We've a good chance at the national post's tender for its sorting halls. They want a low vehicle that follows the magnetic tape on the floor (30 mm wide), drives under a table cart, couples to it without help and tows it to the next station. We supply the cart too. Today people push these loads by hand. The framework is for 100 pairs a year. It's a mid-priced product: price counts in the scoring, but so do spares and upkeep. Their own fitters must be able to change a worn drive wheel with hand keys, without stripping the machine.

The cart carries 430 kg on a standard 1,000 by 1,200 pallet, and its table can't be higher than 480 mm, because people load it by hand. Coupled, the two must stay within 1.9 m long and 1.3 m wide. Loaded speed is 0.5 m/s, and the tape has curves down to 1 m radius. Floors are dry and level, but joints can leave a wheel 5 mm high or low, and nothing may hang closer than 15 mm to the floor. Carts get parked badly: allow 30 mm to either side and 25 mm lengthwise. If a cart snags, the coupling has to stand a 2 kN jerk. The hall chargers are 24 V. It should work four hours between charges, moving about half of that time.

People walk around it all day, so it must stop within 0.3 m from full speed, be easy to see coming, and have an emergency stop that can be reached from the front while it tows. Vehicle and empty cart together should stay under 280 kg for the service van's tail lift. We're a sheet-metal and welding shop with a few machine tools. There's no money for moulds or dies at this volume, and two people put each one together.

---

## What the train asks for

I took 150 kg for the vehicle and 65 kg for the cart. The pieces as drawn come to some 35 kg more, which raises the forces below by about 5%. With 430 kg on top, the train is 645 kg.

- Rolling, at an assumed 2.5%: 645 × 9.81 × 0.025 = 158 N.
- Starting at 0.3 m/s²: 645 × 0.3 = 194 N. Together about 350 N.
- Starting with all four cart castors standing across: about 450 N, an estimate to be tested.
- A snag: 2 kN on one coupling point.

## Tow the cart, don't carry it

| Question | Taken | Rejected | Why |
|---|---|---|---|
| Who carries the load? | The cart's own castors | Lifting the cart | Lifting 495 kg takes 4.9 kN through lift, frame and wheels; towing takes about 350 N |
| What holds the cart? | Two pins, 600 apart | One pin | A cart on four swivel castors would swing about one pin |
| What do the pins enter? | V-shaped windows | Round holes | A 30 hole round a 25 pin forgives 2.5 mm; the brief asks for 30 |
| How are the drive wheels held? | Sprung arms | Fixed to the frame | Over a 5 mm hollow a fixed wheel hangs in the air |

The price of towing is grip: the payload adds nothing to the weight on the drive wheels.

## Grip from a light vehicle

Two 150 mm drive wheels stand mid-length, 520 apart, and steer by their difference in speed. Four castors keep the chassis level. The front pair sits on a swinging beam, so that all of them touch.

Each drive wheel hangs on a 15 mm steel rocker, 285 ahead of its pivot. A coil spring of 31 N/mm, pressed 32 mm, pushes down 145 from the pivot: 31.4 × 32 × 145/285 = 510 N at the wheel. The rocker's own weight brings that to about 610 N. Stops allow 7 mm up and down.

| Link in the drive | Asked | Available |
|---|---|---|
| Pull at the floor | 350 N usual, 450 N worst start on a level floor | 2 × 22 N m / 0.075 m = 587 N, held there by the drivers |
| Grip at friction 0.6 | 587 N | 2 × 610 × 0.6 = 732 N at rest; about 630 N while pulling, an estimate |
| Motor and 30:1 reducer | 22 N m | 1.27 × 30 × 0.9 = 34 N m rated |
| Outer output bearing, 6205 | 677 N at the wheel × 128/61 = 1.4 kN, plus 0.6 × 610 × 75/61 = 0.45 kN in a sideways skid | 7.8 kN static |

At 3,000 rpm the wheel turns at 100 rpm, or 0.79 m/s, so 0.5 m/s leaves a reserve. The motors lie lengthwise ahead of right-angle reducers, which leaves the middle free for batteries and pins.

## Pins that forgive bad parking

The vehicle backs in 160 mm past its place, raises both pins into 100 mm mouths and draws forward. Flanks at 20° lead the pins into 30 mm throats. The mouths allow 37 mm to each side and 31 mm lengthwise. Only the front pin pulls: its throat ends 0.5 mm ahead of it, the rear one 15 mm ahead. The rear pin just keeps the cart in line. A hinged flap falls behind the front pin and takes the push of braking.

At 2 kN the pin is loaded 46.5 mm above the middle of its upper bush: 93 N m on a 24.95 mm section gives 61 MPa. Hardened C45 bears that easily and resists wear.

Each pin is raised through a spring by a 200 N actuator with a self-locking screw. If the pin meets the cart's steel, it stops after 17 mm of its 50 mm stroke. The spring takes the other 33, of 38 possible, at less than 140 N. Switches read a disc on the pin itself, so a blocked pin is noticed.

## Fitting under the table

The pin unit sets the vehicle's height. A pin is 267 long; lowered, it stands from 38 to 305 above the floor, 8 clear of the base plate. The lids end at 295. The cart's channel starts at 322, its cross tubes at 377, and the strips on its deck end at 421.5. Across, the cart's castors swing to 390 from the middle, and the vehicle's widest point, the key in its side, is at 332.

Six 20 × 40 × 2 cross tubes carry the deck. Each takes 717 N over 990 mm: 89 N m, or about 44 MPa.

## Power, stopping and being seen

Two 12 V 45 Ah sealed batteries give 24 V and 1,080 Wh. Towing takes 158 N × 0.5 m/s / 0.6 = 132 W, half of the time, and the controls 55 W: about 480 Wh in four hours.

Braking at 0.7 m/s² takes 0.5²/(2 × 0.7) = 0.18 m. A scanning sensor at each end starts it, and a pressure-sensitive bumper is the last resort. It spans 600 of the train's 1,140 mm and stands 13 proud of its rail, so people depend on the sensor: its safety rating, and a field as wide as the cart, must be shown before release. A lit band wraps round both front corners.

The front stop button stands 610 ahead of the drive axles, and the edge of the cart's table 550. With the button's radius of 18, that leaves 610 - 18 - 550 = 42 mm clear between them, or 35 when braking takes up the coupling's 7 of play. At 535 the button would sit partly under the cart's front rail, with 76 mm of hand room above it.

Fuses, contactor and converter sit in the right side bay, the controls in the left, and a servo driver in each. Motor cables pass a guide behind each reducer and flex ahead of it. Nose and tail each have one trunk plug for most of their signals; the nose's isolator, charge and key leads and the tail's antenna lead run separately.

## Pieces for a shop without moulds

| Family | Material | Process | What it asks of the shape |
|---|---|---|---|
| Base, rails, bulkheads | S235, 5 and 3 mm | Laser, brake, weld | Flanges that locate the sheets |
| Nose, tail, skins, lids | DC01, 1.5 to 3 mm; control deck S235, 2 mm | Laser, brake, roll | Large corner radii, pressed-in nuts |
| Rockers, castor beam | S235, 15 mm | Laser, bore | Bores finished from one zero |
| Pivot seats | S235 | Mill | Cuts from three sides |
| Tow pins | C45 | Turn, harden, grind, chrome | Plain shank |
| Bushes | Phosphor bronze | Turn | Flange and lead-in |
| Links, clevises | Aluminium 6061 | Mill | Open steps |
| Bumper rails | Aluminium 6063 | Saw from profile | One section |
| Cart frame | S235 tube, 2 mm wall | Saw, weld | Mitres, vent holes |
| Cart deck | Stainless 304, 1.5 mm | Laser, bond | Flat sheet |

Motors, reducers, wheels, castors, actuators, switchgear and sensors are bought to common sizes, which helps with the tender's spares; a spares list and an upkeep plan are still to be written.

## Building it, and changing a wheel

The frame is welded, then tapped and coated. Pivot seats, rockers, springs and the front beam with its castors go in from above, the rear castors from below, then batteries, pin units and the wired electrical plates. Nose and tail are wired on the bench and slid on. Skins, wheels and lids close it.

For a worn wheel, the fitter blocks up the chassis, takes four screws out of the side cover and six out of the wheel, and draws it out sideways.

## Check against the brief

| Target | Verdict |
|---|---|
| 430 kg load | Met on a level floor: tubes at 44 of 235 MPa, 124 kg on each 250 kg castor. Missed over joints, where two castors may carry nearly all: 248 kg each, and over 250 with the cart as drawn. It needs stronger castors |
| 1,000 × 1,200 pallet | Met: 1,048 × 1,448 sheet |
| Table under 480 mm | Met: 421.5 |
| Train within 1.9 × 1.3 m | Met: 1.68 × 1.14 m, with bumper and swung castors |
| 0.5 m/s loaded | Met by calculation: 0.79 m/s at 3,000 rpm |
| Curves of 1 m | To be tested, at 0.3 m/s |
| 5 mm floor joints | Met at the drive wheels: 7 mm each way. Missed when two cart castors start against a sharp edge: 2 × 1.21 kN × 21.8/45 = 1.2 kN, over the drivers' 587 N. It needs ramped joints, to be asked of the post, or larger castors, more grip and a higher driver limit. The stiff cart may rock on its castors; its twist is to be worked out |
| 15 mm above the floor | Met: 20 under the screw heads, about 19 under a fully lowered rocker |
| Parking error 30 and 25 mm | Met by the mouths: 37 and 31, if the vehicle itself stops within 7 and 6 of its place; that, and drawing a loaded cart into line, to be tested |
| 2 kN jerk | Pin met: 61 MPa, and C45 yields above 300; cart's channel and welded frame to be tested |
| 24 V, four hours | To be tested; 480 of 1,080 Wh |
| Stop within 0.3 m | To be tested: 0.18 m plus reaction |
| Emergency stop from the front | To be tested by users while the vehicle tows: the button is 42 clear ahead of the table's edge |
| Wheel change with hand keys | Met: ten screws, all for hex keys |
| Under 280 kg | To be weighed; about 250 as drawn |
| Follows 30 mm tape | To be tested: a sensor at each end, 28 above the floor |
| Easy to see coming | To be tested: lit band across the front |
| No moulds or dies | Met: the light lenses need only a simple bending form |
| Built by two people | To be tested |
| Middle price | Not costed; due before the tender |

Weak spots still open:

- The cart covers the tail's stop button and bumper, so the vehicle tows forward only. Whether the routes allow that is a question for the post.
- Grip limits steering. A slippery floor needs wider curves or less load. The grip left in a 1 m curve is to be calculated.
- If power fails at speed, the brakes close at once and the tail can rise. The rear lid may then touch the cart's channel. The brakes must close more softly, or a stop must limit the rise.

design.py (build123d, millimetres) builds the pieces and their assembly, and ends with product, the parts list, where each made piece names the folder of its shop programs. Its other words: bodies: what moves as one, the first standing still; joins: how the copies of a body hold; joints: a tree, each at 0 in the pose drawn; stops: copies that meet at the end of a range; couples: gears, screws, belts and cables; rolls: how it runs on the floor; springs: their two ends; cables: drawn only; order: each copy with the way it comes from, and how far; show: about six seconds of the product at work; along: threaded on before the wire is fixed; carries: the load of its use; yearly: how many are made in a year; spec: the ratings, loads, sizes and flows of such a product; drives: what moves each axis; tools: tool points with their payload. Part 1 of 4:

FILE: design.py
"""Low-profile tape-guided AGV with two lifting tow pins, and the table cart that it runs under.

The nose points to -y. The origin lies on the floor, midway between the drive wheels.
"""

import math

from build123d import *


SIDES = (-1, 1)
CLEAR = {3: 3.4, 4: 4.5, 5: 5.5, 6: 6.6, 8: 9}  # clearance holes, ISO 273
PANEL_HOLE = 22.3  # IEC 60947-5-1

# ---- Body
HALF = 300
SKIN = 1.5
FRAME_X = HALF - SKIN
CORNER = 55
NOSE_Y = -685
TAIL_Y, TAIL_FLANGE = 630, 22
BASE_Z, BASE_T = 25, 5
FLOOR = BASE_Z + BASE_T
TOP, LID_T = 293, 2
SEAM = 1
LID_JOINTS = (-170, 300)
PIN_HOLE = 46
HATCH_L, HATCH_TOP, HATCH_OPENING = 220, 180, (82, 158)  # the opening: half its length, and its top
HATCH_SCREWS = [(y, z) for y in (-100, 100) for z in (90, 168)]
CLINCH_HOLE = {4: 5.4, 5: 6.4}  # self-clinching nuts

# ---- Nose
RISER_Y, RISER_FLANGE, RISER_Z = -465, 30, 215
RISER_SCREW_Y = RISER_Y + 18
BROW_Z, RIM_Z, RIM_T, RIM_W = 185, 226, 3, 14
CHEEK_ANGLE = 50
CHEEK_Y = RISER_Y - (TOP - RIM_Z) / math.tan(math.radians(CHEEK_ANGLE))
SOFFIT_T = 2
BAND_Y, BAND_R, LENS_T = -648.5, 45, 2
BAND_END = -603
LENS_X, LENS_Y = 58, -578  # ends of a lens, behind post and side wall
LEDGE_Y, LEDGE_Z, LEDGE_T, LEDGE_FOOT, LEDGE_BACK = -697, 66, 3, 32, -585
BAND_Z = (LEDGE_Z + BROW_Z - SOFFIT_T) / 2
LENS_H = 116
LENS_SCREW_X, LENS_SCREW_Y, LENS_SCREW_PITCH, CLAMP_T = 70, -590, 88, 4
POST_HALF, POST_T = 80, 2
ARCH_FOOT, ARCH_TOP, ARCH_Z = 80, 45, 92
DECK_T = 2
DECK_SCREWS = [(x, y) for x in (-275, 275) for y in (-610, -480)] + [(0, -661), (0, -480)]
STOP_AT, PALM_AT, RESET_AT = (-214, -610), (148, -552), (250, -558)  # the stop button stands clear ahead of the coupled cart, whose edge is at -550
BUMPER_Z, BUMPER_H, BUMPER_RAIL = 50, 24, 9
BUMPER_SCREWS = (-270, -90, 90, 270)
BUMPER_LEAD_X, BUMPER_PLUG_HOLE, BUMPER_SLEEVE = 5, 16, 7  # the hole passes an M12 plug
SCANNER_Z, SCANNER_SCREW_X = 126, 40
NOSE_SCREWS = [(-85, -600), (85, -600)]
LAMP_X, LAMP_Y, LAMP_SCREW_X, LAMP_FOOT = 185, -614, 60, 16
LAMP_SCREWS = [(s * LAMP_X + k * LAMP_SCREW_X, LAMP_Y + LAMP_FOOT) for s in SIDES for k in SIDES]
LIGHT_BOARD, LIGHT_HOLES = (170, 40), [(u, v) for u in (-78, 78) for v in (-13, 13)] + [(-24, 0), (24, 0)]
LAMP_WAY, LEDGE_WAY = 24, 26
BOARD_T, BOARD_R, STANDOFF_L, STANDOFF_D = 1.6, 2, 10, 4.2
HUB_Z, TAIL_HUB_Z, HUB_SCREW_X, HUB_H = 193, 266, 62, 40  # the cable distributors of nose and tail
HUB_BASE, HUB_ROW, HUB_POLES, POLE_PITCH, HUB_PLUG = 14, 10, 22, 5, (12, 18)  # two rows of plug-in terminals, and a mated plug's height and length
HOOD, HOOD_WAY = (54, 16, 40), (58, 20)  # a trunk's plug, D-sub HD 44
NOSE_FITTINGS = {"key": (-555, 155), "socket": (-555, 108), "pendant": (-518, 205)}  # in the right wall, where the cart leaves them in reach
ISOLATOR, ISOLATOR_STUDS, ISOLATOR_STUD_Z, ISOLATOR_STUD_L = (56, 50, 60), (-12, 12), 192, 12  # under the palm button

# ---- Frame
FRAME_T, FLANGE = 3, 50
BULK_Y = (-350, 550)
RAIL_X, RIB_Z, RAIL_ENDS, BEARER_HALF = 88, 63, (-582, BULK_Y[1]), 110
BASE_LAND = 6  # of the base, beyond the rails' ends
GUSSET_L, GUSSET_ROOT, GUSSET_TIP = 80, 50, 15  # of a bulkhead's top flange, on each rail
STRINGER, STRINGER_T, STRINGER_Y = 25, 5, (BULK_Y[0] + FLANGE, BULK_Y[1] - FLANGE)
STRINGER_HOLES = (-280, -195, -145, 275, 325, 480)
SILL_H, SILL_T, SILL_HOLES, SILL_SCREW_Z = 30, 5, (-145, 275), 47
KING_POST, TIE_Z, TIE_DEPTH = (110, 135), 242, 22  # of the side frames
SKIN_SEAM, END_SCREW, SKIN_SCREW, FLANGE_SCREW_Z = 26, 15, 38, (70, 250)  # from a bulkhead's outer face
LID_SCREW_X, LID_SCREW_IN, TAIL_SCREW_Y = 200, 28, TAIL_Y - 12
LID_VENT, LID_VENT_PITCH = (110, 4), 40
GROMMET_HOLE, WAY_Z = 56, 235
BULK_WAYS = (-225, -145, 145, 225)
RAIL_WAYS = {"front": (-255, 212), "middle": (165, 229), "rear": (480, 230)}
TAIL_ROW = 190
TAIL_FITTINGS = {"horn": (-225, WAY_Z), "antenna": (-145, WAY_Z), "stop": (0, TAIL_ROW)}

# ---- Running gear
WHEEL_D, WHEEL_W, TRACK, TREAD_T, WEB_T = 150, 50, 520, 8, 10
AXLE_Z = WHEEL_D / 2
WHEEL_X = (TRACK - WHEEL_W) / 2
WHEEL_PCD, WHEEL_SPIGOT = 50, 30
ARM_X, ARM_T, ARM_BELOW, ARM_ABOVE = 205, 15, 20, 25  # an arm's edges, from its pivot
REDUCER_WELL, WHEEL_WELL = (118, 56), (228, 78)  # in the base: inner edge, and half the length
REDUCER_SPIGOT, REDUCER_SCREW, REDUCER_W, REDUCER_HALF = 70, 36, 76, 45
RATIO, HYPOID, MOTOR_Y, MOTOR_PCD, MOTOR_SPIGOT = 30, 10, -85, 70, 50  # 60 mm servo flange
KEY_SCREW_Y = 20
MOTOR_X = ARM_X - ARM_T / 2 - REDUCER_W / 2
PIVOT_Y, PIVOT_D, ROCK = 285, 20, 3  # the rockers' pivots lie level with the axle; ROCK is the front beam's swing
SEAT_L, SEAT_W, SEAT_FOOT, SEAT_GAP, SEAT_EAR = 120, 48, 12, 16, 22
SEAT_H = AXLE_Z - FLOOR
SEAT_SCREWS = [(x, y) for x in (-15.5, 15.5) for y in (-48, 48)]
SEAT_DOWELS, DOWEL_WAY = [(-15.5, -37), (15.5, 37)], 6.3  # in the base the first dowel is a fit; the second has room, and only keeps the seat from turning
SEAT_FILLET, SEAT_SLOT_Z = 11, 21
BUFFER_Y, BUFFER_D, BUFFER_H = 48, 15, 10
BUSH_D, BUSH_FLANGE, BUSH_L = 25, (32, 3), 16
PRESS, SHAFT_PLAY, BUSH_PLAY, DOWEL_SEAT = 0.05, 0.02, 0.08, 5.98  # a bush's bore closes by about its press
PIVOT_PIN_L, PIVOT_FLAT, PIVOT_FLAT_L, CLIP_X, CLIP_GROOVE = 64, 1.5, 8, 27.2, (19, 1.3)  # DIN 471 groove
CASTOR_X, CASTOR_Y = 190, 450
CASTOR_H, CASTOR_D, CASTOR_W, TRAIL, CASTOR_CROWN = 140, 100, 50, 40, 60  # a crowned tread touches 20 wide under full load, and so swivels easily
CASTOR_PLATE, CASTOR_PLATE_T = (110, 135), 5
CASTOR_HOLES = [(x, y) for x in (-40, 40) for y in (-52.5, 52.5)]  # 105 x 80 pattern, EN 12532
PAD_T = 10
PAD_Z = CASTOR_H + PAD_T
CASTOR_OPENING = 95  # radius
BEAM_HALF, CASTOR_BAR_H = CASTOR_X + 44, 40
ROCKER_HOLES = [(PIVOT_Y - 60, AXLE_Z)]  # these hold an arm on the mill, and hang it for coating
BEAM_HOLES = [(s * 90, PAD_Z + 4) for s in SIDES]
GUARD_X, GUARD_W, GUARD_H = 262, 60, 132
GUARD_SCREWS = [(0, y) for y in (-98, 98)]
GUIDE_X, GUIDE_Y, GUIDE_Z, GUIDE_SCREW, GUIDE_SLOT = 132, 130, 140, (18, 14), (44, 18)
LANES = {"brake": -12, "power": 0, "encoder": 12}  # motor cables, from the middle of motor and guide

# ---- Suspension
# The chassis stands on its four castors. A spring presses each drive wheel down with 610 N, its own weight included, over a travel of 7 each way.
PRELOAD_X, PRELOAD_Y = 245, 140
ANCHOR_W, ANCHOR_T, DROOP_BUFFER_D, STOP_GAP = 50, 10, 25, 4
ANCHOR_TOP = FLOOR + ANCHOR_T
ROCKER_UNDER = ANCHOR_TOP + BUFFER_H + STOP_GAP
SPRING_LUG_Z, SPRING_LUG_T, SPRING_LUG_W, SPRING_LUG_HOLE = 60, 10, 50, 19
COIL_WIRE, COIL_D, COIL_TURNS, COIL_FREE, COIL_FITTED = 6, 42, 9, 114, 82  # 31 N/mm: 1010 N fitted, 1120 N at the stop
COIL_Z = SPRING_LUG_Z + SPRING_LUG_T
COIL_GUIDE_D, COIL_GUIDE_FOOT, COIL_GUIDE_BORE, COIL_GUIDE_FLANGE = 29, 16, 10.5, (44, 8)
COIL_TOP = COIL_Z + COIL_FITTED
STUD_D, STUD_L, STUD_WASHER_T = 10, 170, 2  # long enough to start the nut on the free spring
ROCKER_DROOP, ROCKER_BUMP = (math.degrees(math.atan(STOP_GAP / (PIVOT_Y - PRELOAD_Y + d / 2))) for d in (DROOP_BUFFER_D, COIL_GUIDE_D))

# ---- Tow pins, drawn raised
PINS_Y, STROKE, YIELD = (-250, 350), 50, 38  # a pin that misses its window gives 33, and its flag stands between the switches
PIN_D, PIN_SHOULDER, PIN_END = 25, 195, 88
PIN_PLAY = 0.05  # ground off the shank, whose chrome takes back about half
PIN_POINT, PIN_CONE = 9, 9  # the cone lifts the cart's catch
PIN_TIP = TOP + LID_T + STROKE + PIN_CONE + 1  # lowered, the shank still fills its wiper
PIN_GUIDE_D, PIN_STEM_D, PIN_SPIGOT, PIN_RELIEF = 17, 14, 3, 3
PIN_HEX, PIN_HEX_DEPTH, PIN_PILOT = 5, 6, (5.1, 9)  # a key holds the pin while its nut is turned
BRIDGE_Z, BRIDGE_T, BRIDGE_HALF, BRIDGE_Y = 275, 8, 87, (-40, 85)
BRIDGE_SCREWS = [(x, y) for x in (-75.5, 75.5) for y in (-22, 67)]
CLEAT = (25, 20)
LIFTING_HOLES = [(s * 50, -28) for s in SIDES]  # M8, for eye bolts to DIN 580
HOUSING_D, HOUSING_BORE, HOUSING_Z, HOUSING_FLANGE, HOUSING_PCD = 44, 30, 203, (72, 8), 58
WIPER_D, WIPER_H, GUIDE_FLANGE, GUIDE_L = 35, 5, (34, 3), 22
ACTUATOR_Y, EYE_Z, ROD_EYE_Z, ROD_D, LUG_W = 52, 260, 105, 20, 16
CLEVIS, CLEVIS_R, CLEVIS_GAP, CLEVIS_WEB, CLEVIS_SCREWS, CLEVIS_THREAD = (40, 30, 23), 3, LUG_W + 0.4, 6, [(-14, -9), (14, 9)], 12
EYE_HOLE, STEM_HOLE, ROD_HOLE = 6.1, 14.5, 20.1
LINK_W, LINK_Y, LINK_H, LINK_R, LINK_TONGUE, LINK_STEP = 30, (-16, 68), 20, 5, 8, 24
LINK_TOP = ROD_EYE_Z + LINK_H / 2
SPRING_WIRE, SPRING_D, SPRING_COILS, SPRING_FREE = 2.2, 22.5, 11, 96  # 40 N fitted, 137 N at the stop
FLAG_D, FLAG_T, FLAG_HOLE, FLAG_TOP = 44, 5, 10.3, LINK_TOP - LINK_TONGUE
SENSOR_X, SWITCH_D, SWITCH_L, SWITCH_GAP = -46, 12, 38, 1.5
SWITCH_X, SWITCH_Z = -FLAG_D / 2 - SWITCH_GAP, [FLAG_TOP - FLAG_T / 2 - drop for drop in (0, STROKE)]
SENSOR_ARM_SCREWS = [(-32, 36), (-32, 56)]
CART_SWITCH, CART_SWITCH_AT, CART_SWITCH_SCREW, CART_SWITCH_PLUG = (26, 40, 10), (46, 6), 14, (10, 14)  # beside each pin; it reads a magnet on the cart
MAGNET_D, MAGNET_T, MAGNET_WAY = 18, 4, 24

# ---- Battery, floor sensors and switchgear
BATTERY, BATTERY_Y, TRAY_T = (165, 197, 170), 70, 1.5
BATTERY_TOP = FLOOR + TRAY_T + BATTERY[2]
STRAP_T, STRAP_W, STRAP_GAP, BATTERY_PLAY = 3, 40, 7.5, 1.5  # the blocks are sold to +-2 in each size; pads fill the gaps over, between and beyond them
BATTERY_PITCH = BATTERY[1] + STRAP_GAP
STRAP_HALF = BATTERY_PITCH + STRAP_GAP / 2
STRAP_PAD, STRAP_PAD_Y = (STRAP_W, 50, 10), 164
TRAY_SCREW_Y, TRAY_SCREW_X, TRAY_HALF = 224, 55, 233
TAPE_Y, TAPE_Z, TAPE_SENSOR, TAPE_PLUG_X = -632, 28, (150, 26, 17), -4  # no steel within 30 of its sides and face
FLOOR_SENSOR_SCREW_X, FLOOR_PLUG_H, BRACKET_T, BRACKET_HALF, BRACKET_SCREW_X = 18, 12, 2, 32, 45
TAG_Y, TAG_READER, TAG_WINDOW, TAG_PLATE = 470, (60, 40, 19), (124, 104), (160, 124, 3)
TAG_SCREWS = [(x, y) for x in (-71, 71) for y in (0, 45)]
PLATE_Y, PLATE_Z, PLATE_H, PLATE_T, SPACER_L = (-215, 415), 225, 120, 2, 10
PLATE_X = RAIL_X + FRAME_T + SPACER_L + PLATE_T
PLATE_SCREWS = [(y, z) for y in (-205, 90, 405) for z in (200, 245)]
DIN_Y, DIN_L, DIN_SCREW, DIN_H = -57, 280, 120, 7.5  # EN 60715 rail, 35 x 7.5
RELAY_Y, RELAY_BOARD, RELAY_HOLES = 165, (130, 90), [(u, v) for u in (-60, 60) for v in (-40, 40)]
DRIVER_Y, DRIVER_HOLES = 320, [(u, v) for u in (-66, 66) for v in (-32, 32)]
POST_X, POST_Y, POST_H, POST_THREAD = 55, 75, 8, 12  # battery terminals, M6
LUG_T, LUG_L, LUG_BARREL, WASHER_T = 2.5, 36, 8.5, 1.6  # DIN 46235, 16 mm2
HANDLE_RECESS, HANDLE_BAR = (110, 64, 24), (18, 8)
DIN_DEPTH, DRIVER_DEPTH, PLUG_L = 75, 52, 8
PLUGS = {3: (12, 7), 4: (13, 8), 5: (14, 9), 6: (15, 10), 7: (16, 11), 9: (24, 13), 10: HOOD[:2], 11: (16, 24)}  # width and height, by the cable's diameter
DIN_UNITS = {  # side, middle along the vehicle, width, and each socket as (along, height, cable diameter)
    "Terminal strip": (-1, -163, 56, {"tail": (0, 266, 10), "nose": (0, 248, 10), "recovery": (-18, 232, 4), "supply": (-18, 220, 6), "key": (-18, 209, 6), "return": (-18, 198, 5),
                                      "safety": (18, 232, 7), "relays": (18, 209, 6), "edges": (0, 199, 5), "drivers": (-18, 181, 5), "scanners": (-2, 181, 5), "plc": (18, 181, 7)}),
    "Edge evaluator": (-1, -124, 22, {"strip": (0, 199, 5), "safety": (0, 210, 5)}),
    "Safety relay": (-1, -90, 46, {"relays": (0, 269, 6), "strip": (0, 232, 7), "coil": (-12, 220, 5), "pins": (12, 220, 4), "edges": (0, 210, 5), "plc": (12, 199, 5)}),
    "PLC": (-1, -10, 114, {"strip": (-45, 181, 7), "scanners": (-27, 181, 5), "front cart": (-9, 181, 3), "front up": (9, 181, 3), "front down": (27, 181, 3), "safety": (-35, 199, 5),
                           "radio": (40, 199, 5), "bus": (40, 211, 5), "tag": (40, 237, 5), "rear cart": (22, 226, 3), "rear down": (22, 247, 3), "rear up": (40, 247, 3), "relays": (40, 258, 6)}),
    "Radio": (-1, 62, 30, {"plc": (0, 199, 5), "antenna": (0, 269, 4)}),
    "Converter": (1, -175, 32, {"plus": (0, 257, 4), "out": (0, 245, 6), "minus": (0, 197, 4)}),
    "Control fuse": (1, -141, 36, {"recovery": (0, 269, 4), "out": (0, 257, 4), "pins": (0, 221, 4), "in": (0, 181, 4)}),
    "Plus block": (1, -109, 28, {"isolator": (0, 269, 7), "contactor": (0, 257, 7), "control": (0, 181, 4)}),
    "Minus block": (1, -81, 28, {"battery": (0, 245, 7), "contactor": (0, 221, 7), "return": (0, 209, 5), "converter": (0, 197, 4), "charge": (0, 181, 4)}),
    "Contactor": (1, -40, 54, {"plus": (0, 257, 7), "coil": (-18, 233, 5), "plus out": (0, 233, 7), "minus": (10, 221, 7), "minus out": (0, 209, 7)}),
    "Drive fuses": (1, 5, 36, {"plus": (0, 233, 7), "minus": (0, 209, 7), "left": (-9, 190, 11), "right": (9, 190, 11)}),
    "Main fuse": (1, 41, 36, {"out": (0, 269, 7), "charge": (0, 257, 4), "in": (0, 221, 7)}),
    "Charge fuse": (1, 68, 18, {"out": (0, 257, 4), "in": (0, 209, 4)}),
}
END_STOPS = (-194, 80)
DRIVER_SOCKET_Y, DRIVER_SOCKET_Z, DRIVER_H = 30, {"power": 227, "bus": 211, "signals": 199}, 80
MOTOR_CABLES = {"brake": (4, -1), "power": (9, 0), "encoder": (6, 1)}  # diameter, and the place of its socket under the driver
RELAY_SOCKETS = {"inputs": (30, 33), "supply": (-42, 33), "strip": (-22, 33), "front": (30, -33), "rear": (-30, -33)}
HUB_LEADS = {  # by row, the poles of each lead's plug from left to right: 33 of a trunk's 36 cores in the nose, 19 in the tail
    "nose": {HUB_ROW: {"stop": 4, "scanner": 7, "pendant": 8}, -HUB_ROW: {"left light": 2, "tape": 4, "bumper": 2, "right light": 2, "pilot": 2, "reset": 2}},
    "tail": {-HUB_ROW: {"horn": 2, "bumper": 2, "stop": 4, "scanner": 7, "tape": 4}},
}

# ---- Cart, about its own middle
CART_Y = 200
CART_W, CART_L, CART_TOP = 1100, 1500, 417
OVERHANG, BORDER_W, BORDER_T = 15, 25, 3
TUBE_H, TUBE_W, TUBE_WALL, TUBE_R = 80, 40, 2, 4
CART_X, CART_END = CART_W / 2 - OVERHANG, CART_L / 2 - OVERHANG
CART_CASTOR = (CART_X - CASTOR_PLATE[0] / 2, CART_END - CASTOR_PLATE[1] / 2)
LEG_L = CART_TOP - TUBE_H - PAD_Z
CROSS_W, CROSS_H, CROSS_TUBES = 20, 40, [205 * (k - 2.5) for k in range(6)]
CART_DECK_T = 1.5
STRIP_PITCH, STRIP_L, STRIP_W, STRIP_T = 190, 1350, 16, 3
TAB_Y, TAB_L, TAB_OUT = -290, 200, 32
PEG_Z, PEG_PLATE, PEG_D, PEG_L, PEG_HOLE = 372, (60, 44, 8), 20, 22, 5
CHANNEL_Z, CHANNEL_W, CHANNEL_T, CHANNEL_Y = 322, 150, 4, (-530, 385)
SOCKET_D, SOCKET_AHEAD, THROAT_L = 30, (PIN_D / 2 + 0.5, PIN_D / 2 + 15), 20  # from a seated pin's axis; only the front pin pulls
MOUTH_W, MOUTH_L, FLANK_ANGLE, DOCKING = 100, 204, 20, 160  # the pins rise DOCKING behind their seats, up to 37 off to the side and 30 lengthwise
CATCH_Y, CATCH_Z, CATCH_L, CATCH_RISE, CATCH_T = PINS_Y[0] - CART_Y + 109, 365, 95, 15, 3  # its hinge, and its plate from there
SHOULDER_D, SHOULDER_L, CATCH_PLAY, CATCH_SCREW_HOLE = 10, 10, 0.5, 8.2  # ISO 7379
CATCH_REST = math.degrees(math.asin((CATCH_Z - CHANNEL_Z - CHANNEL_T) / math.hypot(CATCH_L, CATCH_RISE)) + math.atan(CATCH_RISE / CATCH_L))
CATCH_DROP = CATCH_Z - CHANNEL_Z - CHANNEL_T
CATCH_HEEL = math.sqrt(CATCH_L**2 + CATCH_RISE**2 - CATCH_DROP**2)  # ahead of the hinge, its plate meets the channel's floor
CATCH_MAGNET = CATCH_Y + CART_Y - PINS_Y[0] - CART_SWITCH_AT[1]
CATCH_TOE, CATCH_FOOT_W, CATCH_RELIEF = CATCH_MAGNET + MAGNET_D, 23, 4  # a foot lies on that floor, and carries the magnet
CATCH_SWING = math.degrees(math.asin((CART_TOP - CATCH_Z) / math.hypot(CATCH_TOE, CATCH_DROP - CATCH_T)) + math.atan((CATCH_DROP - CATCH_T) / CATCH_TOE))
PENDANT_AT, PENDANT_GLAND = (458, 555), (-56, 10, 17)
PENDANT_PLUG, PENDANT_PLUG_AT, PENDANT_PLUG_ANGLE = (22, 40), (-320, 285), 55
PENDANT_LEAD = [(-241, 274), (-181, 309), (-102, 374), (3, 463), (102, 520), (242, 488), (318, 540)]
VENT_D = 5  # lets the air out of a tube while it is welded


# ---------------------------------------------------------------- modelling aids
def at_x(x):
    return Plane.YZ.offset(x)


def at_y(y):
    return Plane.XZ.offset(-y)


def at_z(z):
    return Plane.XY.offset(z)


def ring(count, diameter, start=0):
    """Places on a pitch circle."""
    angles = [math.radians(start + 360 * k / count) for k in range(count)]
    return [(diameter / 2 * math.cos(a), diameter / 2 * math.sin(a)) for a in angles]


def both(half):
    """A symmetric outline from its right half."""
    return half + [(-p[0], *p[1:]) for p in reversed(half)]


def outline(plane, corners):
    """A sketch through the corners (u, v), or (u, v, radius) where they are rounded."""
    area = sum(a[0] * b[1] - a[1] * b[0] for a, b in zip(corners, corners[1:] + corners[:1]))
    with BuildSketch(plane) as sketch:
        Polygon(*[p[:2] for p in (corners if area > 0 else corners[::-1])], align=None)
        for u, v, radius in [p for p in corners if len(p) > 2]:
            fillet(sketch.vertices().sort_by_distance((u, v, 0))[0], radius)
    return sketch.sketch


def folded(plane, path, thickness, radius):
    """The section of a bent sheet: one face follows the path, and the metal lies to its left. radius: inside the bends."""
    ways = [(Vector(b) - Vector(a)).normalized() for a, b in zip(path, path[1:])]
    near, far = [], []
    for k, point in enumerate(path):
        before, after = ways[max(k - 1, 0)], ways[min(k, len(ways) - 1)]
        other = Vector(point) + Vector(0, 0, 1).cross(before + after) * (thickness / (1 + before.dot(after)))
        turn = before.cross(after).Z
        radii = [(), ()] if abs(turn) < 1e-6 else [(radius + thickness,), (radius,)][:: 1 if turn > 0 else -1]
        near.append((*point, *radii[0]))
        far.append((other.X, other.Y, *radii[1]))
    return outline(plane, near + far[::-1])


def block(x, y, z, mode=Mode.ADD):
    """A box between two values on each axis."""
    with Locations([(sum(x) / 2, sum(y) / 2, sum(z) / 2)]):
        Box(abs(x[1] - x[0]), abs(y[1] - y[0]), abs(z[1] - z[0]), mode=mode)


def studs(plane, places, diameter, length, mode=Mode.ADD):
    """Cylinders that stand on a plane; a negative length points the other way."""
    with BuildSketch(plane) as sketch:
        with Locations(*places):
            Circle(diameter / 2)
    extrude(sketch.sketch, length, mode=mode)


def drill(plane, places, diameter, depth=20):
    """Holes that reach the depth to both sides of a plane."""
    with Locations(plane), Locations(*places):
        Hole(diameter / 2, depth)


def windows(plane, places, width, height, radius, depth=20):
    """Rounded openings that reach the depth to both sides of a plane."""
    with BuildSketch(plane) as sketch:
        with Locations(*places):
            if radius < min(width, height) / 2:
                RectangleRounded(width, height, radius)
            else:
                SlotOverall(max(width, height), min(width, height), rotation=90 * (height > width))
    extrude(sketch.sketch, depth, both=True, mode=Mode.SUBTRACT)


def slab(plane, width, height, radius, thickness, middle=(0, 0), mode=Mode.ADD):
    """A plate with rounded corners that stands on a plane."""
    with BuildSketch(plane) as sketch:
        with Locations(middle):
            RectangleRounded(width, height, radius)
    extrude(sketch.sketch, thickness, mode=mode)


def turned(profile, axis=Axis.Z, mode=Mode.ADD):
    """A body of revolution from corners (diameter, place along the axis), or (diameter, place, radius)."""
    way = axis.direction
    across = Vector(1, 0, 0) if abs(way.X) < 0.5 else Vector(0, 1, 0)
    plane = Plane(axis.position, x_dir=across, z_dir=across.cross(way))
    revolve(outline(plane, [(p[0] / 2, *p[1:]) for p in profile]), axis, mode=mode)


def lead_ins(axis, diameter, ends, size):
    """Chamfers at both mouths of a through bore."""
    a, b = ends
    turned([(0, a), (diameter + 2 * size, a), (diameter, a + size), (diameter, b - size), (diameter + 2 * size, b), (0, b)], axis, Mode.SUBTRACT)


# ---------------------------------------------------------------- nose
def make_nose_shell():
    """Side walls and brow in one sheet, rolled round both corners."""
    rear = BULK_Y[0] + SKIN_SEAM - SEAM / 2
    under = RIM_Z - RIM_T
    knee = CHEEK_Y + RIM_T * math.tan(math.radians(CHEEK_ANGLE / 2))
    crest = under + (RISER_Y - knee) * math.tan(math.radians(CHEEK_ANGLE))
    side = [(NOSE_Y - 1, BROW_Z), (BAND_END, BROW_Z), (BAND_END, BASE_Z),
            (-CASTOR_Y - ARCH_FOOT, BASE_Z), (-CASTOR_Y - ARCH_TOP, ARCH_Z, 15), (-CASTOR_Y + ARCH_TOP, ARCH_Z, 15), (-CASTOR_Y + ARCH_FOOT, BASE_Z),
            (rear, BASE_Z), (rear, TOP), (RISER_Y, TOP), (RISER_Y, crest), (knee, under, 2 * RIM_T), (NOSE_Y - 1, under)]
    with BuildPart() as shell:
        extrude(folded(at_z(BASE_Z), [(-HALF, rear), (-HALF, NOSE_Y), (HALF, NOSE_Y), (HALF, rear)], SKIN, CORNER - SKIN), TOP - BASE_Z)
        extrude(outline(Plane.YZ, side), HALF + 1, both=True, mode=Mode.INTERSECT)
        drill(Plane.YZ, [(BULK_Y[0] + END_SCREW, z) for z in FLANGE_SCREW_Z], CLEAR[5], HALF + 1)
        drill(Plane.YZ, [(LENS_SCREW_Y, BAND_Z + s * LENS_SCREW_PITCH / 2) for s in SIDES], CLEAR[4], HALF + 1)
        drill(at_x(HALF), list(NOSE_FITTINGS.values()), PANEL_HOLE)
    return shell.part


def make_nose_rim():
    """The frame that carries the deck; its two edge strips climb to the body as cheeks."""
    inner = HALF - RIM_W
    split = CHEEK_Y - 10
    rise = math.radians(CHEEK_ANGLE)
    crest = (RISER_Y - RIM_T * math.sin(rise), RIM_Z + (RISER_Y - RIM_T * math.sin(rise) - CHEEK_Y) * math.tan(rise))
    with BuildPart() as rim:
        extrude(outline(at_z(RIM_Z), both([(HALF, NOSE_Y, CORNER), (HALF, split), (inner - RIM_T, split), (inner - RIM_T, RISER_Y)])), -RIM_T)
        for x in (-HALF, inner):
            extrude(folded(at_x(x), [crest, (CHEEK_Y, RIM_Z), (split, RIM_Z)], RIM_T, RIM_T), RIM_W)
        windows(at_z(RIM_Z), [(0, -572)], 532, 156, 20)
        drill(at_z(RIM_Z), DECK_SCREWS, CLINCH_HOLE[4])
    return rim.part


def make_soffit():
    """Closes the brow from below, back to the lenses."""
    with BuildPart() as soffit:
        extrude(outline(Plane.XY, both([(HALF, NOSE_Y, CORNER), (HALF, BAND_END), (HALF - 12, BAND_END), (HALF - 12, BAND_Y + 10, 30)])), SOFFIT_T)
    return soffit.part


def make_riser():
    """The step behind the deck. Its flange carries the front lid, its tongue the cable distributor."""
    tongue = HUB_Z - HUB_H / 2
    with BuildPart() as riser:
        extrude(folded(Plane.YZ, [(RISER_Y + RISER_FLANGE, TOP), (RISER_Y, TOP), (RISER_Y, RISER_Z)], FRAME_T, FRAME_T), FRAME_X, both=True)
        extrude(outline(at_y(RISER_Y), both([(72, tongue, 5), (72, RISER_Z)])), -FRAME_T)
        drill(at_z(TOP), [(s * LID_SCREW_X, RISER_SCREW_Y) for s in SIDES], CLINCH_HOLE[5])
        drill(at_y(RISER_Y), [(s * HUB_SCREW_X, HUB_Z) for s in SIDES], CLINCH_HOLE[4])
        windows(at_y(RISER_Y), [(0, HUB_Z)], *HOOD_WAY, 3)
    return riser.part


def make_ledge():
    """The step under the light band, which carries the bumper and the tape sensor. The tail has one too."""
    bend = 2 * LEDGE_T
    with BuildPart() as ledge:
        extrude(folded(at_y(BAND_END), [(HALF, LEDGE_FOOT), (HALF, LEDGE_Z), (-HALF, LEDGE_Z), (-HALF, LEDGE_FOOT)], LEDGE_T, LEDGE_T), BAND_END - LEDGE_Y - bend - 1)
        extrude(folded(Plane.YZ, [(LEDGE_BACK, LEDGE_Z), (LEDGE_Y, LEDGE_Z), (LEDGE_Y, LEDGE_FOOT)], LEDGE_T, LEDGE_T), HALF - bend - 1, both=True)
        drill(at_z(LEDGE_Z), NOSE_SCREWS, CLEAR[5])
        drill(at_z(LEDGE_Z), LAMP_SCREWS, CLINCH_HOLE[4])
        drill(at_y(LEDGE_Y), [(x, BUMPER_Z) for x in BUMPER_SCREWS], CLINCH_HOLE[4], 5)
        notch = BUMPER_SLEEVE + 1
        windows(at_y(LEDGE_Y), [(BUMPER_LEAD_X, LEDGE_FOOT)], notch, 2 * (BUMPER_Z - LEDGE_FOOT) + notch, notch, 5)  # the bumper's lead is laid in from below
        drill(at_z(LEDGE_Z), [(0, TAPE_Y)], LEDGE_WAY)
        drill(at_z(LEDGE_Z), [(s * BRACKET_SCREW_X, TAPE_Y) for s in SIDES], CLEAR[4])
    return ledge.part


def make_sensor_post():
    """Stands between the lenses. The slots let the obstacle sensor be levelled."""
    with BuildPart() as post:
        extrude(outline(Plane.XZ, both([(POST_HALF, LEDGE_Z), (POST_HALF, BROW_Z - SOFFIT_T)])), POST_T)
        drill(Plane.XZ, [(s * LENS_SCREW_X, BAND_Z + k * LENS_SCREW_PITCH / 2) for s in SIDES for k in SIDES], CLEAR[4])
        windows(Plane.XZ, [(s * SCANNER_SCREW_X, SCANNER_Z) for s in SIDES], CLEAR[4], 10, CLEAR[4])
        drill(Plane.XZ, [(0, SCANNER_Z)], 20)
    return post.part


def make_lens():
    """Opal sheet, bent hot round the corner. Turned over, it serves the other side."""
    with BuildPart() as lens:
        extrude(folded(Plane.XY, [(LENS_X, BAND_Y), (FRAME_X, BAND_Y), (FRAME_X, LENS_Y)], LENS_T, BAND_R - LENS_T), LENS_H / 2, both=True)
        drill(at_y(BAND_Y), [(LENS_SCREW_X, s * LENS_SCREW_PITCH / 2) for s in SIDES], CLEAR[5])
        drill(at_x(FRAME_X), [(LENS_SCREW_Y, s * LENS_SCREW_PITCH / 2) for s in SIDES], CLEAR[5])
    return lens.part


def make_clamp_strip():
    with BuildPart() as strip:
        slab(Plane.XY, 16, LENS_SCREW_PITCH + 18, 3, CLAMP_T)
        drill(Plane.XY, [(0, s * LENS_SCREW_PITCH / 2) for s in SIDES], 4)
    return strip.part


def make_control_deck():
    edge = HALF - RIM_W - 1
    with BuildPart() as deck:
        extrude(outline(Plane.XY, both([(edge, NOSE_Y + RIM_W, CORNER - RIM_W), (edge, RISER_Y - SEAM, 2)])), DECK_T)
        drill(Plane.XY, [STOP_AT, PALM_AT, RESET_AT], PANEL_HOLE)
        drill(Plane.XY, DECK_SCREWS, CLEAR[4])
    return deck.part


def bumper_rail_section():
    """A C: across its back, and out from it."""
    edge = BUMPER_H / 2
    return both([(edge, 0), (edge, BUMPER_RAIL), (edge - 4, BUMPER_RAIL), (edge - 4, BUMPER_RAIL - 1.5), (edge - 2, BUMPER_RAIL - 1.5), (edge - 2, 2)])


def make_bumper_rail():
    with BuildPart() as rail:
        extrude(outline(Plane.YZ, bumper_rail_section()), HALF, both=True)
        drill(Plane.XY, [(x, 0) for x in BUMPER_SCREWS], CLEAR[4], 3)
        drill(Plane.XY, [(BUMPER_LEAD_X, 0)], BUMPER_PLUG_HOLE, 3)
    return rail.part


def make_sensing_edge():
    """Hollow rubber profile with a contact strip; its foot clips behind the rail's lips, and its lead leaves through a moulded sleeve."""
    edge = BUMPER_H / 2
    with BuildPart() as rubber:
        extrude(outline(Plane.YZ, both([(edge - 3.4, 5), (edge - 3.4, BUMPER_RAIL - 1.5), (edge - 4, BUMPER_RAIL - 1.5), (edge - 4, BUMPER_RAIL), (edge, BUMPER_RAIL), (edge, 22, 5)])), HALF, both=True)
        slab(at_x(3 - HALF), 17, 7, 3, 2 * HALF - 6, (0, 15.5), Mode.SUBTRACT)
        studs(at_z(5), [(BUMPER_LEAD_X, 0)], BUMPER_SLEEVE, -12)
    return rubber.part


def make_scanner():
    """Scanning obstacle sensor: back plate, housing, window, and a plug that points into the vehicle."""
    with BuildPart() as scanner:
        slab(Plane.XY, 124, 56, 5, 5)
        slab(Plane.XY, 100, 46, 4, 42)
        fillet(scanner.edges().group_by(Axis.Z)[-1], 3)
        slab(at_z(42), 86, 24, 3, -1, (0, -4), Mode.SUBTRACT)
        studs(Plane.XY, [(0, 0)], 13, -10)
        drill(Plane.XY, [(s * SCANNER_SCREW_X, 0) for s in SIDES], 4, 10)
    return scanner.part


def make_stop_button():
    with BuildPart() as button:
        turned([(0, -14), (22, -14), (22, 2), (30, 2), (30, 12), (22, 12), (22, 18), (36, 20), (36, 31, 6), (0, 33)])
    return button.part


def make_stop_collar():
    with BuildPart() as collar:
        turned([(22.2, 0), (62, 0), (60, 2), (22.2, 2)])
    return collar.part


def make_palm_button():
    """The isolator's knob: struck, it cuts the battery off; pulled, it switches on."""
    with BuildPart() as button:
        turned([(0, -14), (22, -14), (22, 0), (40, 0), (40, 10), (60, 12), (60, 34, 10), (0, 37)])
    return button.part


def make_reset_button():
    with BuildPart() as button:
        turned([(0, -14), (22, -14), (22, 0), (26, 0), (26, 16, 3), (0, 16)])
    return button.part


def make_reset_bezel():
    with BuildPart() as bezel:
        turned([(26, 0), (40, 0), (40, 3), (32, 9), (26, 9)])
    return bezel.part


# ---------------------------------------------------------------- skins and lids
def make_side_skin():
    front, rear = BULK_Y[0] + SKIN_SEAM + SEAM / 2, BULK_Y[1] - SKIN_SEAM - SEAM / 2
    with BuildPart() as skin:
        extrude(outline(Plane.YZ, [(front, BASE_Z), (rear, BASE_Z), (rear, TOP), (front, TOP)]), SKIN)
        windows(Plane.YZ, [(0, 0)], 2 * HATCH_OPENING[0], 2 * HATCH_OPENING[1], 12)  # the wheel comes out through it
        drill(Plane.YZ, skin_screws(), CLEAR[5])
        drill(Plane.YZ, HATCH_SCREWS, CLINCH_HOLE[5])
    return skin.part


def skin_screws():
    return ([(y, z) for y in (BULK_Y[0] + SKIN_SCREW, BULK_Y[1] - SKIN_SCREW) for z in FLANGE_SCREW_Z]
            + [(y, z) for y in SILL_HOLES for z in (SILL_SCREW_Z, TOP - STRINGER / 2)])


def make_wheel_cover():
    with BuildPart() as cover:
        slab(Plane.YZ, HATCH_L, HATCH_TOP - BASE_Z, 6, SKIN, (0, (HATCH_TOP + BASE_Z) / 2))
        drill(Plane.YZ, HATCH_SCREWS, CLEAR[5])
    return cover.part


def make_tail_shell():
    """Stands on the rear ledge. Its top flange is screwed to the lid, which stiffens the wall behind the stop button."""
    front, step, flange, relief = BULK_Y[1] - SKIN_SEAM + SEAM / 2, sum(RAIL_ENDS) - BAND_END, HALF - CORNER - 10, TOP - 5
    with BuildPart() as shell:
        extrude(folded(at_z(BASE_Z), [(HALF, front), (HALF, TAIL_Y), (-HALF, TAIL_Y), (-HALF, front)], SKIN, CORNER - SKIN), TOP - BASE_Z)
        block((-HALF, HALF), (step, TAIL_Y), (BASE_Z, LEDGE_Z), Mode.SUBTRACT)
        block((-flange - 2, flange + 2), (step, TAIL_Y), (relief, TOP), Mode.SUBTRACT)
        extrude(folded(Plane.YZ, [(TAIL_Y, relief), (TAIL_Y, TOP), (TAIL_Y - TAIL_FLANGE, TOP)], SKIN, SKIN), flange, both=True)
        drill(at_z(TOP), [(s * LID_SCREW_X, TAIL_SCREW_Y) for s in SIDES], CLINCH_HOLE[5])
        drill(Plane.YZ, [(BULK_Y[1] - END_SCREW, z) for z in FLANGE_SCREW_Z], CLEAR[5], HALF + 1)
        drill(at_y(TAIL_Y), list(TAIL_FITTINGS.values()), PANEL_HOLE)
        drill(at_y(TAIL_Y), [(0, SCANNER_Z)], 20)
        windows(at_y(TAIL_Y), [(s * SCANNER_SCREW_X, SCANNER_Z) for s in SIDES], CLEAR[4], 10, CLEAR[4])
        windows(at_y(TAIL_Y), [(s * 165, 90 + 14 * k) for s in SIDES for k in range(6)], 110, 5, 5)  # vents
    return shell.part


def lid_screws(front, rear):
    places = [(s * (FRAME_X - STRINGER / 2), y) for y in STRINGER_HOLES for s in SIDES]
    places += [(s * LID_SCREW_X, y) for y in (RISER_SCREW_Y, BULK_Y[0] + LID_SCREW_IN, BULK_Y[1] - LID_SCREW_IN, TAIL_SCREW_Y) for s in SIDES]
    return [p for p in places if front < p[1] < rear]


def lid(front, rear, rear_radius=2):
    with BuildPart() as plate:
        extrude(outline(Plane.XY, both([(HALF, front, 2), (HALF, rear, rear_radius)])), LID_T)
        drill(Plane.XY, lid_screws(front, rear), CLEAR[5])  # button heads: the sheet is too thin to countersink
        for y in PINS_Y:
            if front < y < rear:
                drill(Plane.XY, [(0, y)], PIN_HOLE)
                windows(Plane.XY, [(CART_SWITCH_AT[0], y + CART_SWITCH_AT[1])], CART_SWITCH[0] + 4, CART_SWITCH[1] + 4, 4)
        if front < BATTERY_Y < rear:
            windows(Plane.XY, [(0, BATTERY_Y + k * LID_VENT_PITCH) for k in range(-4, 5)], *LID_VENT, LID_VENT[1])  # they let the batteries' gas out
    return plate.part


def make_front_lid():
    return lid(RISER_Y, LID_JOINTS[0] - SEAM / 2)


def make_battery_lid():
    return lid(LID_JOINTS[0] + SEAM / 2, LID_JOINTS[1] - SEAM / 2)


def make_rear_lid():
    return lid(LID_JOINTS[1] + SEAM / 2, TAIL_Y, CORNER)


# ---------------------------------------------------------------- cart
def tube(length, width, height, mitred=False):
    """Hollow section along x, with a vent in its +y wall. Mitres shorten the +y side."""
    with BuildPart() as section:
        slab(at_x(-length / 2), width, height, TUBE_R, length)
        slab(at_x(-length / 2), width - 2 * TUBE_WALL, height - 2 * TUBE_WALL, TUBE_R - TUBE_WALL, length, mode=Mode.SUBTRACT)
        if mitred:
            extrude(outline(Plane.XY, both([(length / 2 + 1, -width / 2 - 1), (length / 2 - width - 1, width / 2 + 1)])), height, both=True, mode=Mode.INTERSECT)
        drill(at_y(width / 2), [(0, 0)], VENT_D, 2 * TUBE_WALL)
    return section.part


def make_end_rail():
    return tube(2 * CART_X, TUBE_W, TUBE_H, True)


def make_side_rail():
    return tube(2 * CART_END, TUBE_W, TUBE_H, True)


def make_low_rail():
    return tube(2 * (CART_END - TUBE_W), TUBE_W, TUBE_H)


def make_leg():
    return tube(LEG_L, TUBE_W, TUBE_H)


def make_cross_tube():
    return tube(2 * (CART_X - TUBE_W), CROSS_W, CROSS_H)


def border(length):
    with BuildPart() as bar:
        extrude(outline(Plane.XY, both([(length / 2, -BORDER_W / 2), (length / 2 - BORDER_W, BORDER_W / 2)])), BORDER_T)
    return bar.part


def make_end_border():
    return border(CART_W)


def make_side_border():
    return border(CART_L)


def make_cart_deck():
    with BuildPart() as deck:
        slab(Plane.XY, CART_W - 2 * BORDER_W - 2 * SEAM, CART_L - 2 * BORDER_W - 2 * SEAM, 3, CART_DECK_T)
    return deck.part


def make_deck_strip():
    with BuildPart() as strip:
        Box(STRIP_W, STRIP_L, STRIP_T, align=(Align.CENTER, Align.CENTER, Align.MIN))
    return strip.part


def make_side_tab():
    with BuildPart() as tab:
        extrude(outline(Plane.XY, [(-TAB_OUT, -TAB_L / 2, 5), (TUBE_W - 12, -TAB_L / 2), (TUBE_W - 12, TAB_L / 2), (-TAB_OUT, TAB_L / 2, 5)]), PAD_T)
    return tab.part


def make_peg_plate():
    with BuildPart() as plate:
        slab(Plane.XY, *PEG_PLATE[:2], 4, PEG_PLATE[2])
        drill(Plane.XY, [(0, 0)], 6)
    return plate.part


def peg_profile():
    return [(0, -7.5), (4.8, -7.5), (6, -6.9), (6, -1.5), (4.6, -1.5), (4.6, 0), (PEG_D, 0), (PEG_D, PEG_L - 2), (PEG_D - 4, PEG_L), (0, PEG_L)]


def make_peg():
    """Stop peg on the front rail: M6 stud with a relief, and a cross hole for a tommy bar."""
    with BuildPart() as peg:
        turned(peg_profile())
        drill(Plane.XZ, [(0, PEG_L / 2)], PEG_HOLE)
    return peg.part


def make_tow_channel():
    """A V window for each pin. The pins rise into the mouths; as the vehicle pulls, the flanks draw the cart into line."""
    high = CART_TOP - CROSS_H - CHANNEL_Z
    flank = THROAT_L + (MOUTH_W - SOCKET_D) / 2 / math.tan(math.radians(FLANK_ANGLE))
    with BuildPart() as channel:
        extrude(folded(at_y(CHANNEL_Y[1]), [(-CHANNEL_W / 2, high), (-CHANNEL_W / 2, 0), (CHANNEL_W / 2, 0), (CHANNEL_W / 2, high)], CHANNEL_T, CHANNEL_T), CHANNEL_Y[1] - CHANNEL_Y[0])
        for pin_y, ahead in zip(PINS_Y, SOCKET_AHEAD):
            y = pin_y - CART_Y
            seat = y - ahead + SOCKET_D / 2
            drill(Plane.XY, [(0, seat)], SOCKET_D)
            extrude(outline(Plane.XY, both([(SOCKET_D / 2, seat), (SOCKET_D / 2, y + THROAT_L, 20), (MOUTH_W / 2, y + flank, 20), (MOUTH_W / 2, y + MOUTH_L, 12)])), CHANNEL_T, mode=Mode.SUBTRACT)
        drill(Plane.YZ, [(CATCH_Y, CATCH_Z - CHANNEL_Z)], CATCH_SCREW_HOLE, CHANNEL_W)
        drill(Plane.XY, magnet_places()[:1], MAGNET_WAY)
        drill(Plane.XY, magnet_places()[1:], 4)
    return channel.part


def magnet_places():
    """Over the cart switches. They lie to one side, so a cart that is turned round isn't read."""
    return [(CART_SWITCH_AT[0], y + CART_SWITCH_AT[1] - CART_Y) for y in PINS_Y]


def on_catch_foot(ahead):
    """The point of the foot's underside that lies so far ahead of the hinge, as (y, z) of the catch."""
    rest = math.radians(CATCH_REST)
    return -CATCH_L - (ahead - CATCH_HEEL) * math.cos(rest), CATCH_RISE + (ahead - CATCH_HEEL) * math.sin(rest)


def make_catch():
    """A flap that the front pin lifts on its way into the seat. It falls behind the pin, and takes the push of braking.
    Its foot holds a magnet, which the cart switch reads only when the flap is down. The origin lies on its hinge."""
    half, top = CHANNEL_W / 2 - CHANNEL_T - SHOULDER_L + CATCH_PLAY + CATCH_T, CATCH_RISE + CATCH_T
    ear, ear_l, inner = 13, 60, half - 2 * CATCH_T - 1
    foot, root = inner - CATCH_FOOT_W, CATCH_RELIEF - CATCH_L
    with BuildPart() as catch:
        extrude(folded(at_y(ear), [(half, -ear), (half, top), (-half, top), (-half, -ear)], CATCH_T, CATCH_T), ear + ear_l)
        extrude(outline(Plane.YZ, [(ear, top), (ear, -ear, 6), (-ear, -ear, 20), (-ear_l, 2, 4), (-ear_l, top)]), half, both=True, mode=Mode.INTERSECT)
        extrude(outline(at_z(CATCH_RISE), [(-inner, -ear_l), (-inner, -CATCH_L, 3), (foot - CATCH_RELIEF, -CATCH_L), (foot - CATCH_RELIEF, root), (foot, root), (foot, -ear_l)]), CATCH_T)
        extrude(folded(at_x(foot), [on_catch_foot(CATCH_TOE), on_catch_foot(CATCH_HEEL), (-ear_l, CATCH_RISE)], CATCH_T, CATCH_T), CATCH_FOOT_W)
        drill(Plane((CART_SWITCH_AT[0], *on_catch_foot(CATCH_MAGNET))).rotated((-CATCH_REST, 0, 0)), [(0, 0)], 4, 2 * CATCH_T)
        drill(Plane.YZ, [(0, 0)], SHOULDER_D + 0.3, CHANNEL_W)
    return catch.part

def make_cart_magnet():
    """Countersunk for ISO 10642 M4. The origin lies in the countersink's mouth."""
    with BuildPart() as magnet:
        turned([(MAGNET_D, 0), (9, 0), (CLEAR[4], (CLEAR[4] - 9) / 2), (CLEAR[4], -MAGNET_T), (MAGNET_D, -MAGNET_T)])
    return magnet.part


def make_pendant_case():
    """Hand pendant for manual driving: rubber case with a joystick, and a gland for its lead."""
    with BuildPart() as case:
        slab(Plane.XY, 84, 220, 28, 34)
        fillet(case.edges().group_by(Axis.Z)[0], 8)
        slab(at_z(34), 44, 130, 14, 10, (0, 10))
        turned([(0, 44), (34, 44), (14, 54), (14, 58), (24, 62), (24, 74, 7), (0, 74)], Axis((0, -20, 0), (0, 0, 1)))
        studs(at_x(PENDANT_GLAND[0]), [PENDANT_GLAND[1:]], 14, 20)
    return case.part


def make_pendant_face():
    with BuildPart() as face:
        slab(at_z(34), 92, 228, 32, 16)
        fillet(face.edges().group_by(Axis.Z)[-1], 6)
        slab(at_z(34), 44, 130, 14, 16, (0, 10), Mode.SUBTRACT)
    return face.part


def make_pendant_plug():
    """It fits the socket in the nose. The origin lies under the lead's end of the grip."""
    side, length = PENDANT_PLUG
    with BuildPart() as plug:
        slab(Plane.XZ, side, side, 5, -length, (0, side / 2))
        studs(at_y(length), [(0, side / 2)], 16, -14)
    return plug.part


def make_castor_plate():
    """Swivel castor: top plate with raceway and king pin. The origin is on the floor, under the swivel."""
    under = CASTOR_H - CASTOR_PLATE_T
    with BuildPart() as plate:
        slab(at_z(under), *CASTOR_PLATE, 10, CASTOR_PLATE_T)
        turned([(0, under), (72, under), (76, under - 4), (76, 124), (20, 124), (20, 115.9), (32, 115.9), (32, 111), (0, 111)])
        drill(at_z(under), CASTOR_HOLES, CLEAR[8])
    return plate.part


def make_castor_fork():
    axle, inner = (TRAIL, CASTOR_D / 2), CASTOR_W / 2 + 2
    with BuildPart() as fork:
        turned([(20.1, 116), (76, 116), (76, 123.95), (20.1, 123.95)])
        for x in (inner, -inner - 4):
            extrude(outline(at_x(x), [(-24, 117), (-24, 100, 10), (TRAIL - 12, 35, 10), (TRAIL + 18, 35, 10), (TRAIL + 18, 80, 10), (24, 108), (24, 117)]), 4)
        studs(at_x(-inner - 12), [axle], 12, 2 * inner + 23)
        for x in (inner + 4, -inner - 11):
            with BuildSketch(at_x(x)), Locations(axle):
                RegularPolygon(9, 6, major_radius=False)
            extrude(amount=7)
    return fork.part


def make_castor_wheel():
    edge, hub = CASTOR_W / 2, CASTOR_W / 2 + 1.9
    shoulder = CASTOR_D / 2 - CASTOR_CROWN + math.sqrt(CASTOR_CROWN**2 - edge**2)
    side = [(hub, 6.05), (hub, 15), (edge - 6, 17), (edge - 6, 36), (edge, 38), (edge, shoulder)]
    with BuildPart() as wheel:
        with BuildSketch():
            with BuildLine():
                Polyline(*[(-x, r) for x, r in reversed(side)], *side)
                ThreePointArc((edge, shoulder), (0, CASTOR_D / 2), (-edge, shoulder))
            make_face()
            fillet(vertices().group_by(Axis.Y)[-1], 3)
        revolve(axis=Axis.X)
    return wheel.part


def make_castor_pad():
    with BuildPart() as pad:
        slab(Plane.XY, *CASTOR_PLATE, 4, PAD_T)
        drill(Plane.XY, CASTOR_HOLES, 8)
    return pad.part


# ---------------------------------------------------------------- frame
def under_seats(places):
    """Places given about a pivot seat, on the base: both rockers' seats, and the beam's, which stands across."""
    return [(s * ARM_X + x, PIVOT_Y + y) for s in SIDES for x, y in places] + [(-y, x - CASTOR_Y) for x, y in places]


def guard_screws():
    return [(s * GUARD_X + x, y) for s in SIDES for x, y in GUARD_SCREWS]


def tag_screws():
    return [(x, TAG_Y + y) for x, y in TAG_SCREWS]


def tray_screws(across):
    return [(x, BATTERY_Y + s * TRAY_SCREW_Y) for s in SIDES for x in across]


def base_threads():
    return guard_screws() + tag_screws() + tray_screws((-TRAY_SCREW_X, 0, TRAY_SCREW_X))


def make_base_plate():
    """It stops short of both tape sensors. The wheel wells are open to the sides."""
    arch, front = (-CASTOR_Y + ARCH_FOOT - 15, -CASTOR_Y - ARCH_FOOT + 15), NOSE_Y + 15
    well = [(FRAME_X, WHEEL_WELL[1], 3), (*WHEEL_WELL, 16), (WHEEL_WELL[0], REDUCER_WELL[1], 4), (*REDUCER_WELL, 6)]
    with BuildPart() as base:
        extrude(outline(Plane.XY, both([(BEARER_HALF, RAIL_ENDS[0] - BASE_LAND, 5), (BEARER_HALF, front, 5), (FRAME_X - 1, front, CORNER), (FRAME_X - 1, arch[1], 5), (CASTOR_X, arch[1]), (CASTOR_X, arch[0]),
                                        (FRAME_X, arch[0], 5), *[(x, -y, r) for x, y, r in well], *well[::-1], (FRAME_X, RAIL_ENDS[1] + BASE_LAND, 5)])), BASE_T)
        drill(Plane.XY, [(s * CASTOR_X, k * CASTOR_Y) for s in SIDES for k in SIDES], 2 * CASTOR_OPENING)
        windows(Plane.XY, [(0, TAG_Y)], *TAG_WINDOW, 6)
        drill(Plane.XY, under_seats(SEAT_SCREWS), CLEAR[8])
        drill(Plane.XY, under_seats(SEAT_DOWELS[:1]), 6)
        drill(Plane.XY, under_seats(SEAT_DOWELS[1:]), DOWEL_WAY)
        drill(Plane.XY, base_threads(), 5)
    return base.part


def guide_screws():
    return [(GUIDE_Y + GUIDE_SCREW[0], GUIDE_Z + s * GUIDE_SCREW[1]) for s in SIDES]


def make_frame_rail():
    """Its low ends run through the bulkheads; the long one stiffens the nose."""
    front, rear, under = BULK_Y[0] + FRAME_T, BULK_Y[1] - FRAME_T, TOP - FRAME_T
    fore, aft = STRINGER_Y[0] + GUSSET_L + 1, STRINGER_Y[1] - GUSSET_L - 1
    with BuildPart() as rail:
        extrude(outline(Plane.YZ, [(RAIL_ENDS[0], FLOOR), (RAIL_ENDS[1], FLOOR), (RAIL_ENDS[1], RIB_Z), (rear, RIB_Z), (rear, under, 5),
                                   (aft, under), (aft, TOP), (fore, TOP), (fore, under),
                                   (front, under, 5), (front, RIB_Z), (RAIL_ENDS[0], RIB_Z)]), FRAME_T)
        windows(Plane.YZ, [(y, 115) for y in (-260, -130, 0, 265)], 110, 70, 20)
        windows(Plane.YZ, [(CASTOR_Y, 95)], 110, 50, 20)
        block((0, FRAME_T), (CASTOR_Y - ARM_T / 2 - 0.2, CASTOR_Y + ARM_T / 2 + 0.2), (PAD_Z, PAD_Z + CASTOR_BAR_H + 0.4), Mode.SUBTRACT)
        windows(Plane.YZ, [(y, 220) for y in (-100, 25, 280)], 100, 60, 20)
        drill(Plane.YZ, list(RAIL_WAYS.values()), GROMMET_HOLE)
        drill(Plane.YZ, PLATE_SCREWS + guide_screws(), CLINCH_HOLE[5])
    return rail.part


def make_bulkhead():
    """Its top flange runs on along both rails as gussets, welded from below, which take a tow pin's load across the vehicle."""
    bend, tip = 2 * FRAME_T + 1, FLANGE + GUSSET_L
    gusset = [(RAIL_X, FLANGE, 5), (RAIL_X, tip), (RAIL_X + GUSSET_TIP, tip, 5), (RAIL_X + GUSSET_ROOT, FLANGE, 10)]
    with BuildPart() as bulkhead:
        extrude(folded(at_z(FLOOR), [(-FRAME_X, FLANGE), (-FRAME_X, 0), (FRAME_X, 0), (FRAME_X, FLANGE)], FRAME_T, FRAME_T), TOP - bend - FLOOR)
        extrude(folded(Plane.YZ, [(FLANGE, TOP), (0, TOP), (0, TOP - 2 * bend)], FRAME_T, FRAME_T), FRAME_X - bend, both=True)
        extrude(outline(at_z(TOP), both([*gusset, (FRAME_X - bend, FLANGE), (FRAME_X - bend, bend)])), -FRAME_T)
        for s in SIDES:
            block((s * (RAIL_X - 0.3), s * (RAIL_X + FRAME_T + 0.3)), (0, FRAME_T), (FLOOR, RIB_Z + 0.5), Mode.SUBTRACT)
        windows(Plane.XZ, [(0, 160)], 130, 170, 25)
        windows(Plane.XZ, [(s * 190, 120) for s in SIDES], 150, 110, 25)
        drill(Plane.XZ, [(x, WAY_Z) for x in BULK_WAYS], GROMMET_HOLE)
        windows(Plane.XZ, [(0, TAIL_HUB_Z)], *HOOD_WAY, 3)
        drill(Plane.XZ, [(s * HUB_SCREW_X, TAIL_HUB_Z) for s in SIDES], CLINCH_HOLE[4])
        drill(Plane.YZ, [(y, z) for y in (END_SCREW, SKIN_SCREW) for z in FLANGE_SCREW_Z], CLINCH_HOLE[5], HALF)
        drill(at_z(TOP), [(s * LID_SCREW_X, LID_SCREW_IN) for s in SIDES], CLINCH_HOLE[5])
    return bulkhead.part


def make_stringer():
    """Both legs are tapped alike, so that it fits either side."""
    with BuildPart() as angle:
        extrude(outline(at_y(STRINGER_Y[1]), [(0, 0), (STRINGER, 0), (STRINGER, STRINGER_T), (STRINGER_T, STRINGER_T), (STRINGER_T, STRINGER), (0, STRINGER)]), STRINGER_Y[1] - STRINGER_Y[0])
        drill(Plane.XY, [(STRINGER / 2, y) for y in STRINGER_HOLES], 5)
        drill(Plane.YZ, [(y, STRINGER / 2) for y in STRINGER_HOLES], 5)
    return angle.part


def make_side_frame():
    """Two sills, which the wheel's hatch parts, and a truss over it. Its post takes the spring's pull, and its ties lead that to the bulkheads."""
    (front, rear), (fore, aft), hatch, sill, under = STRINGER_Y, KING_POST, HATCH_OPENING[0], FLOOR + SILL_H, TIE_Z - TIE_DEPTH
    heel = TIE_DEPTH / (TIE_Z - sill)
    with BuildPart() as frame:
        extrude(outline(Plane.YZ, [(front, FLOOR), (-hatch, FLOOR), (-hatch, sill, 5), (front + heel * (fore - front), sill, 4), (fore, under, 8), (fore, sill, 8), (hatch, sill, 5), (hatch, FLOOR),
                                   (rear, FLOOR), (rear, sill), (aft, TIE_Z, 8), (aft, TOP - STRINGER), (fore, TOP - STRINGER), (fore, TIE_Z, 8), (front, sill)]), SILL_T / 2, both=True)
        extrude(outline(Plane.YZ, [(aft, sill, 8), (rear - heel * (rear - aft), sill, 4), (aft, under, 8)]), SILL_T, both=True, mode=Mode.SUBTRACT)
        drill(Plane.YZ, [(y, SILL_SCREW_Z) for y in SILL_HOLES], 5)
    return frame.part


def anchor_ends():
    return RAIL_X + FRAME_T, FRAME_X - SILL_T
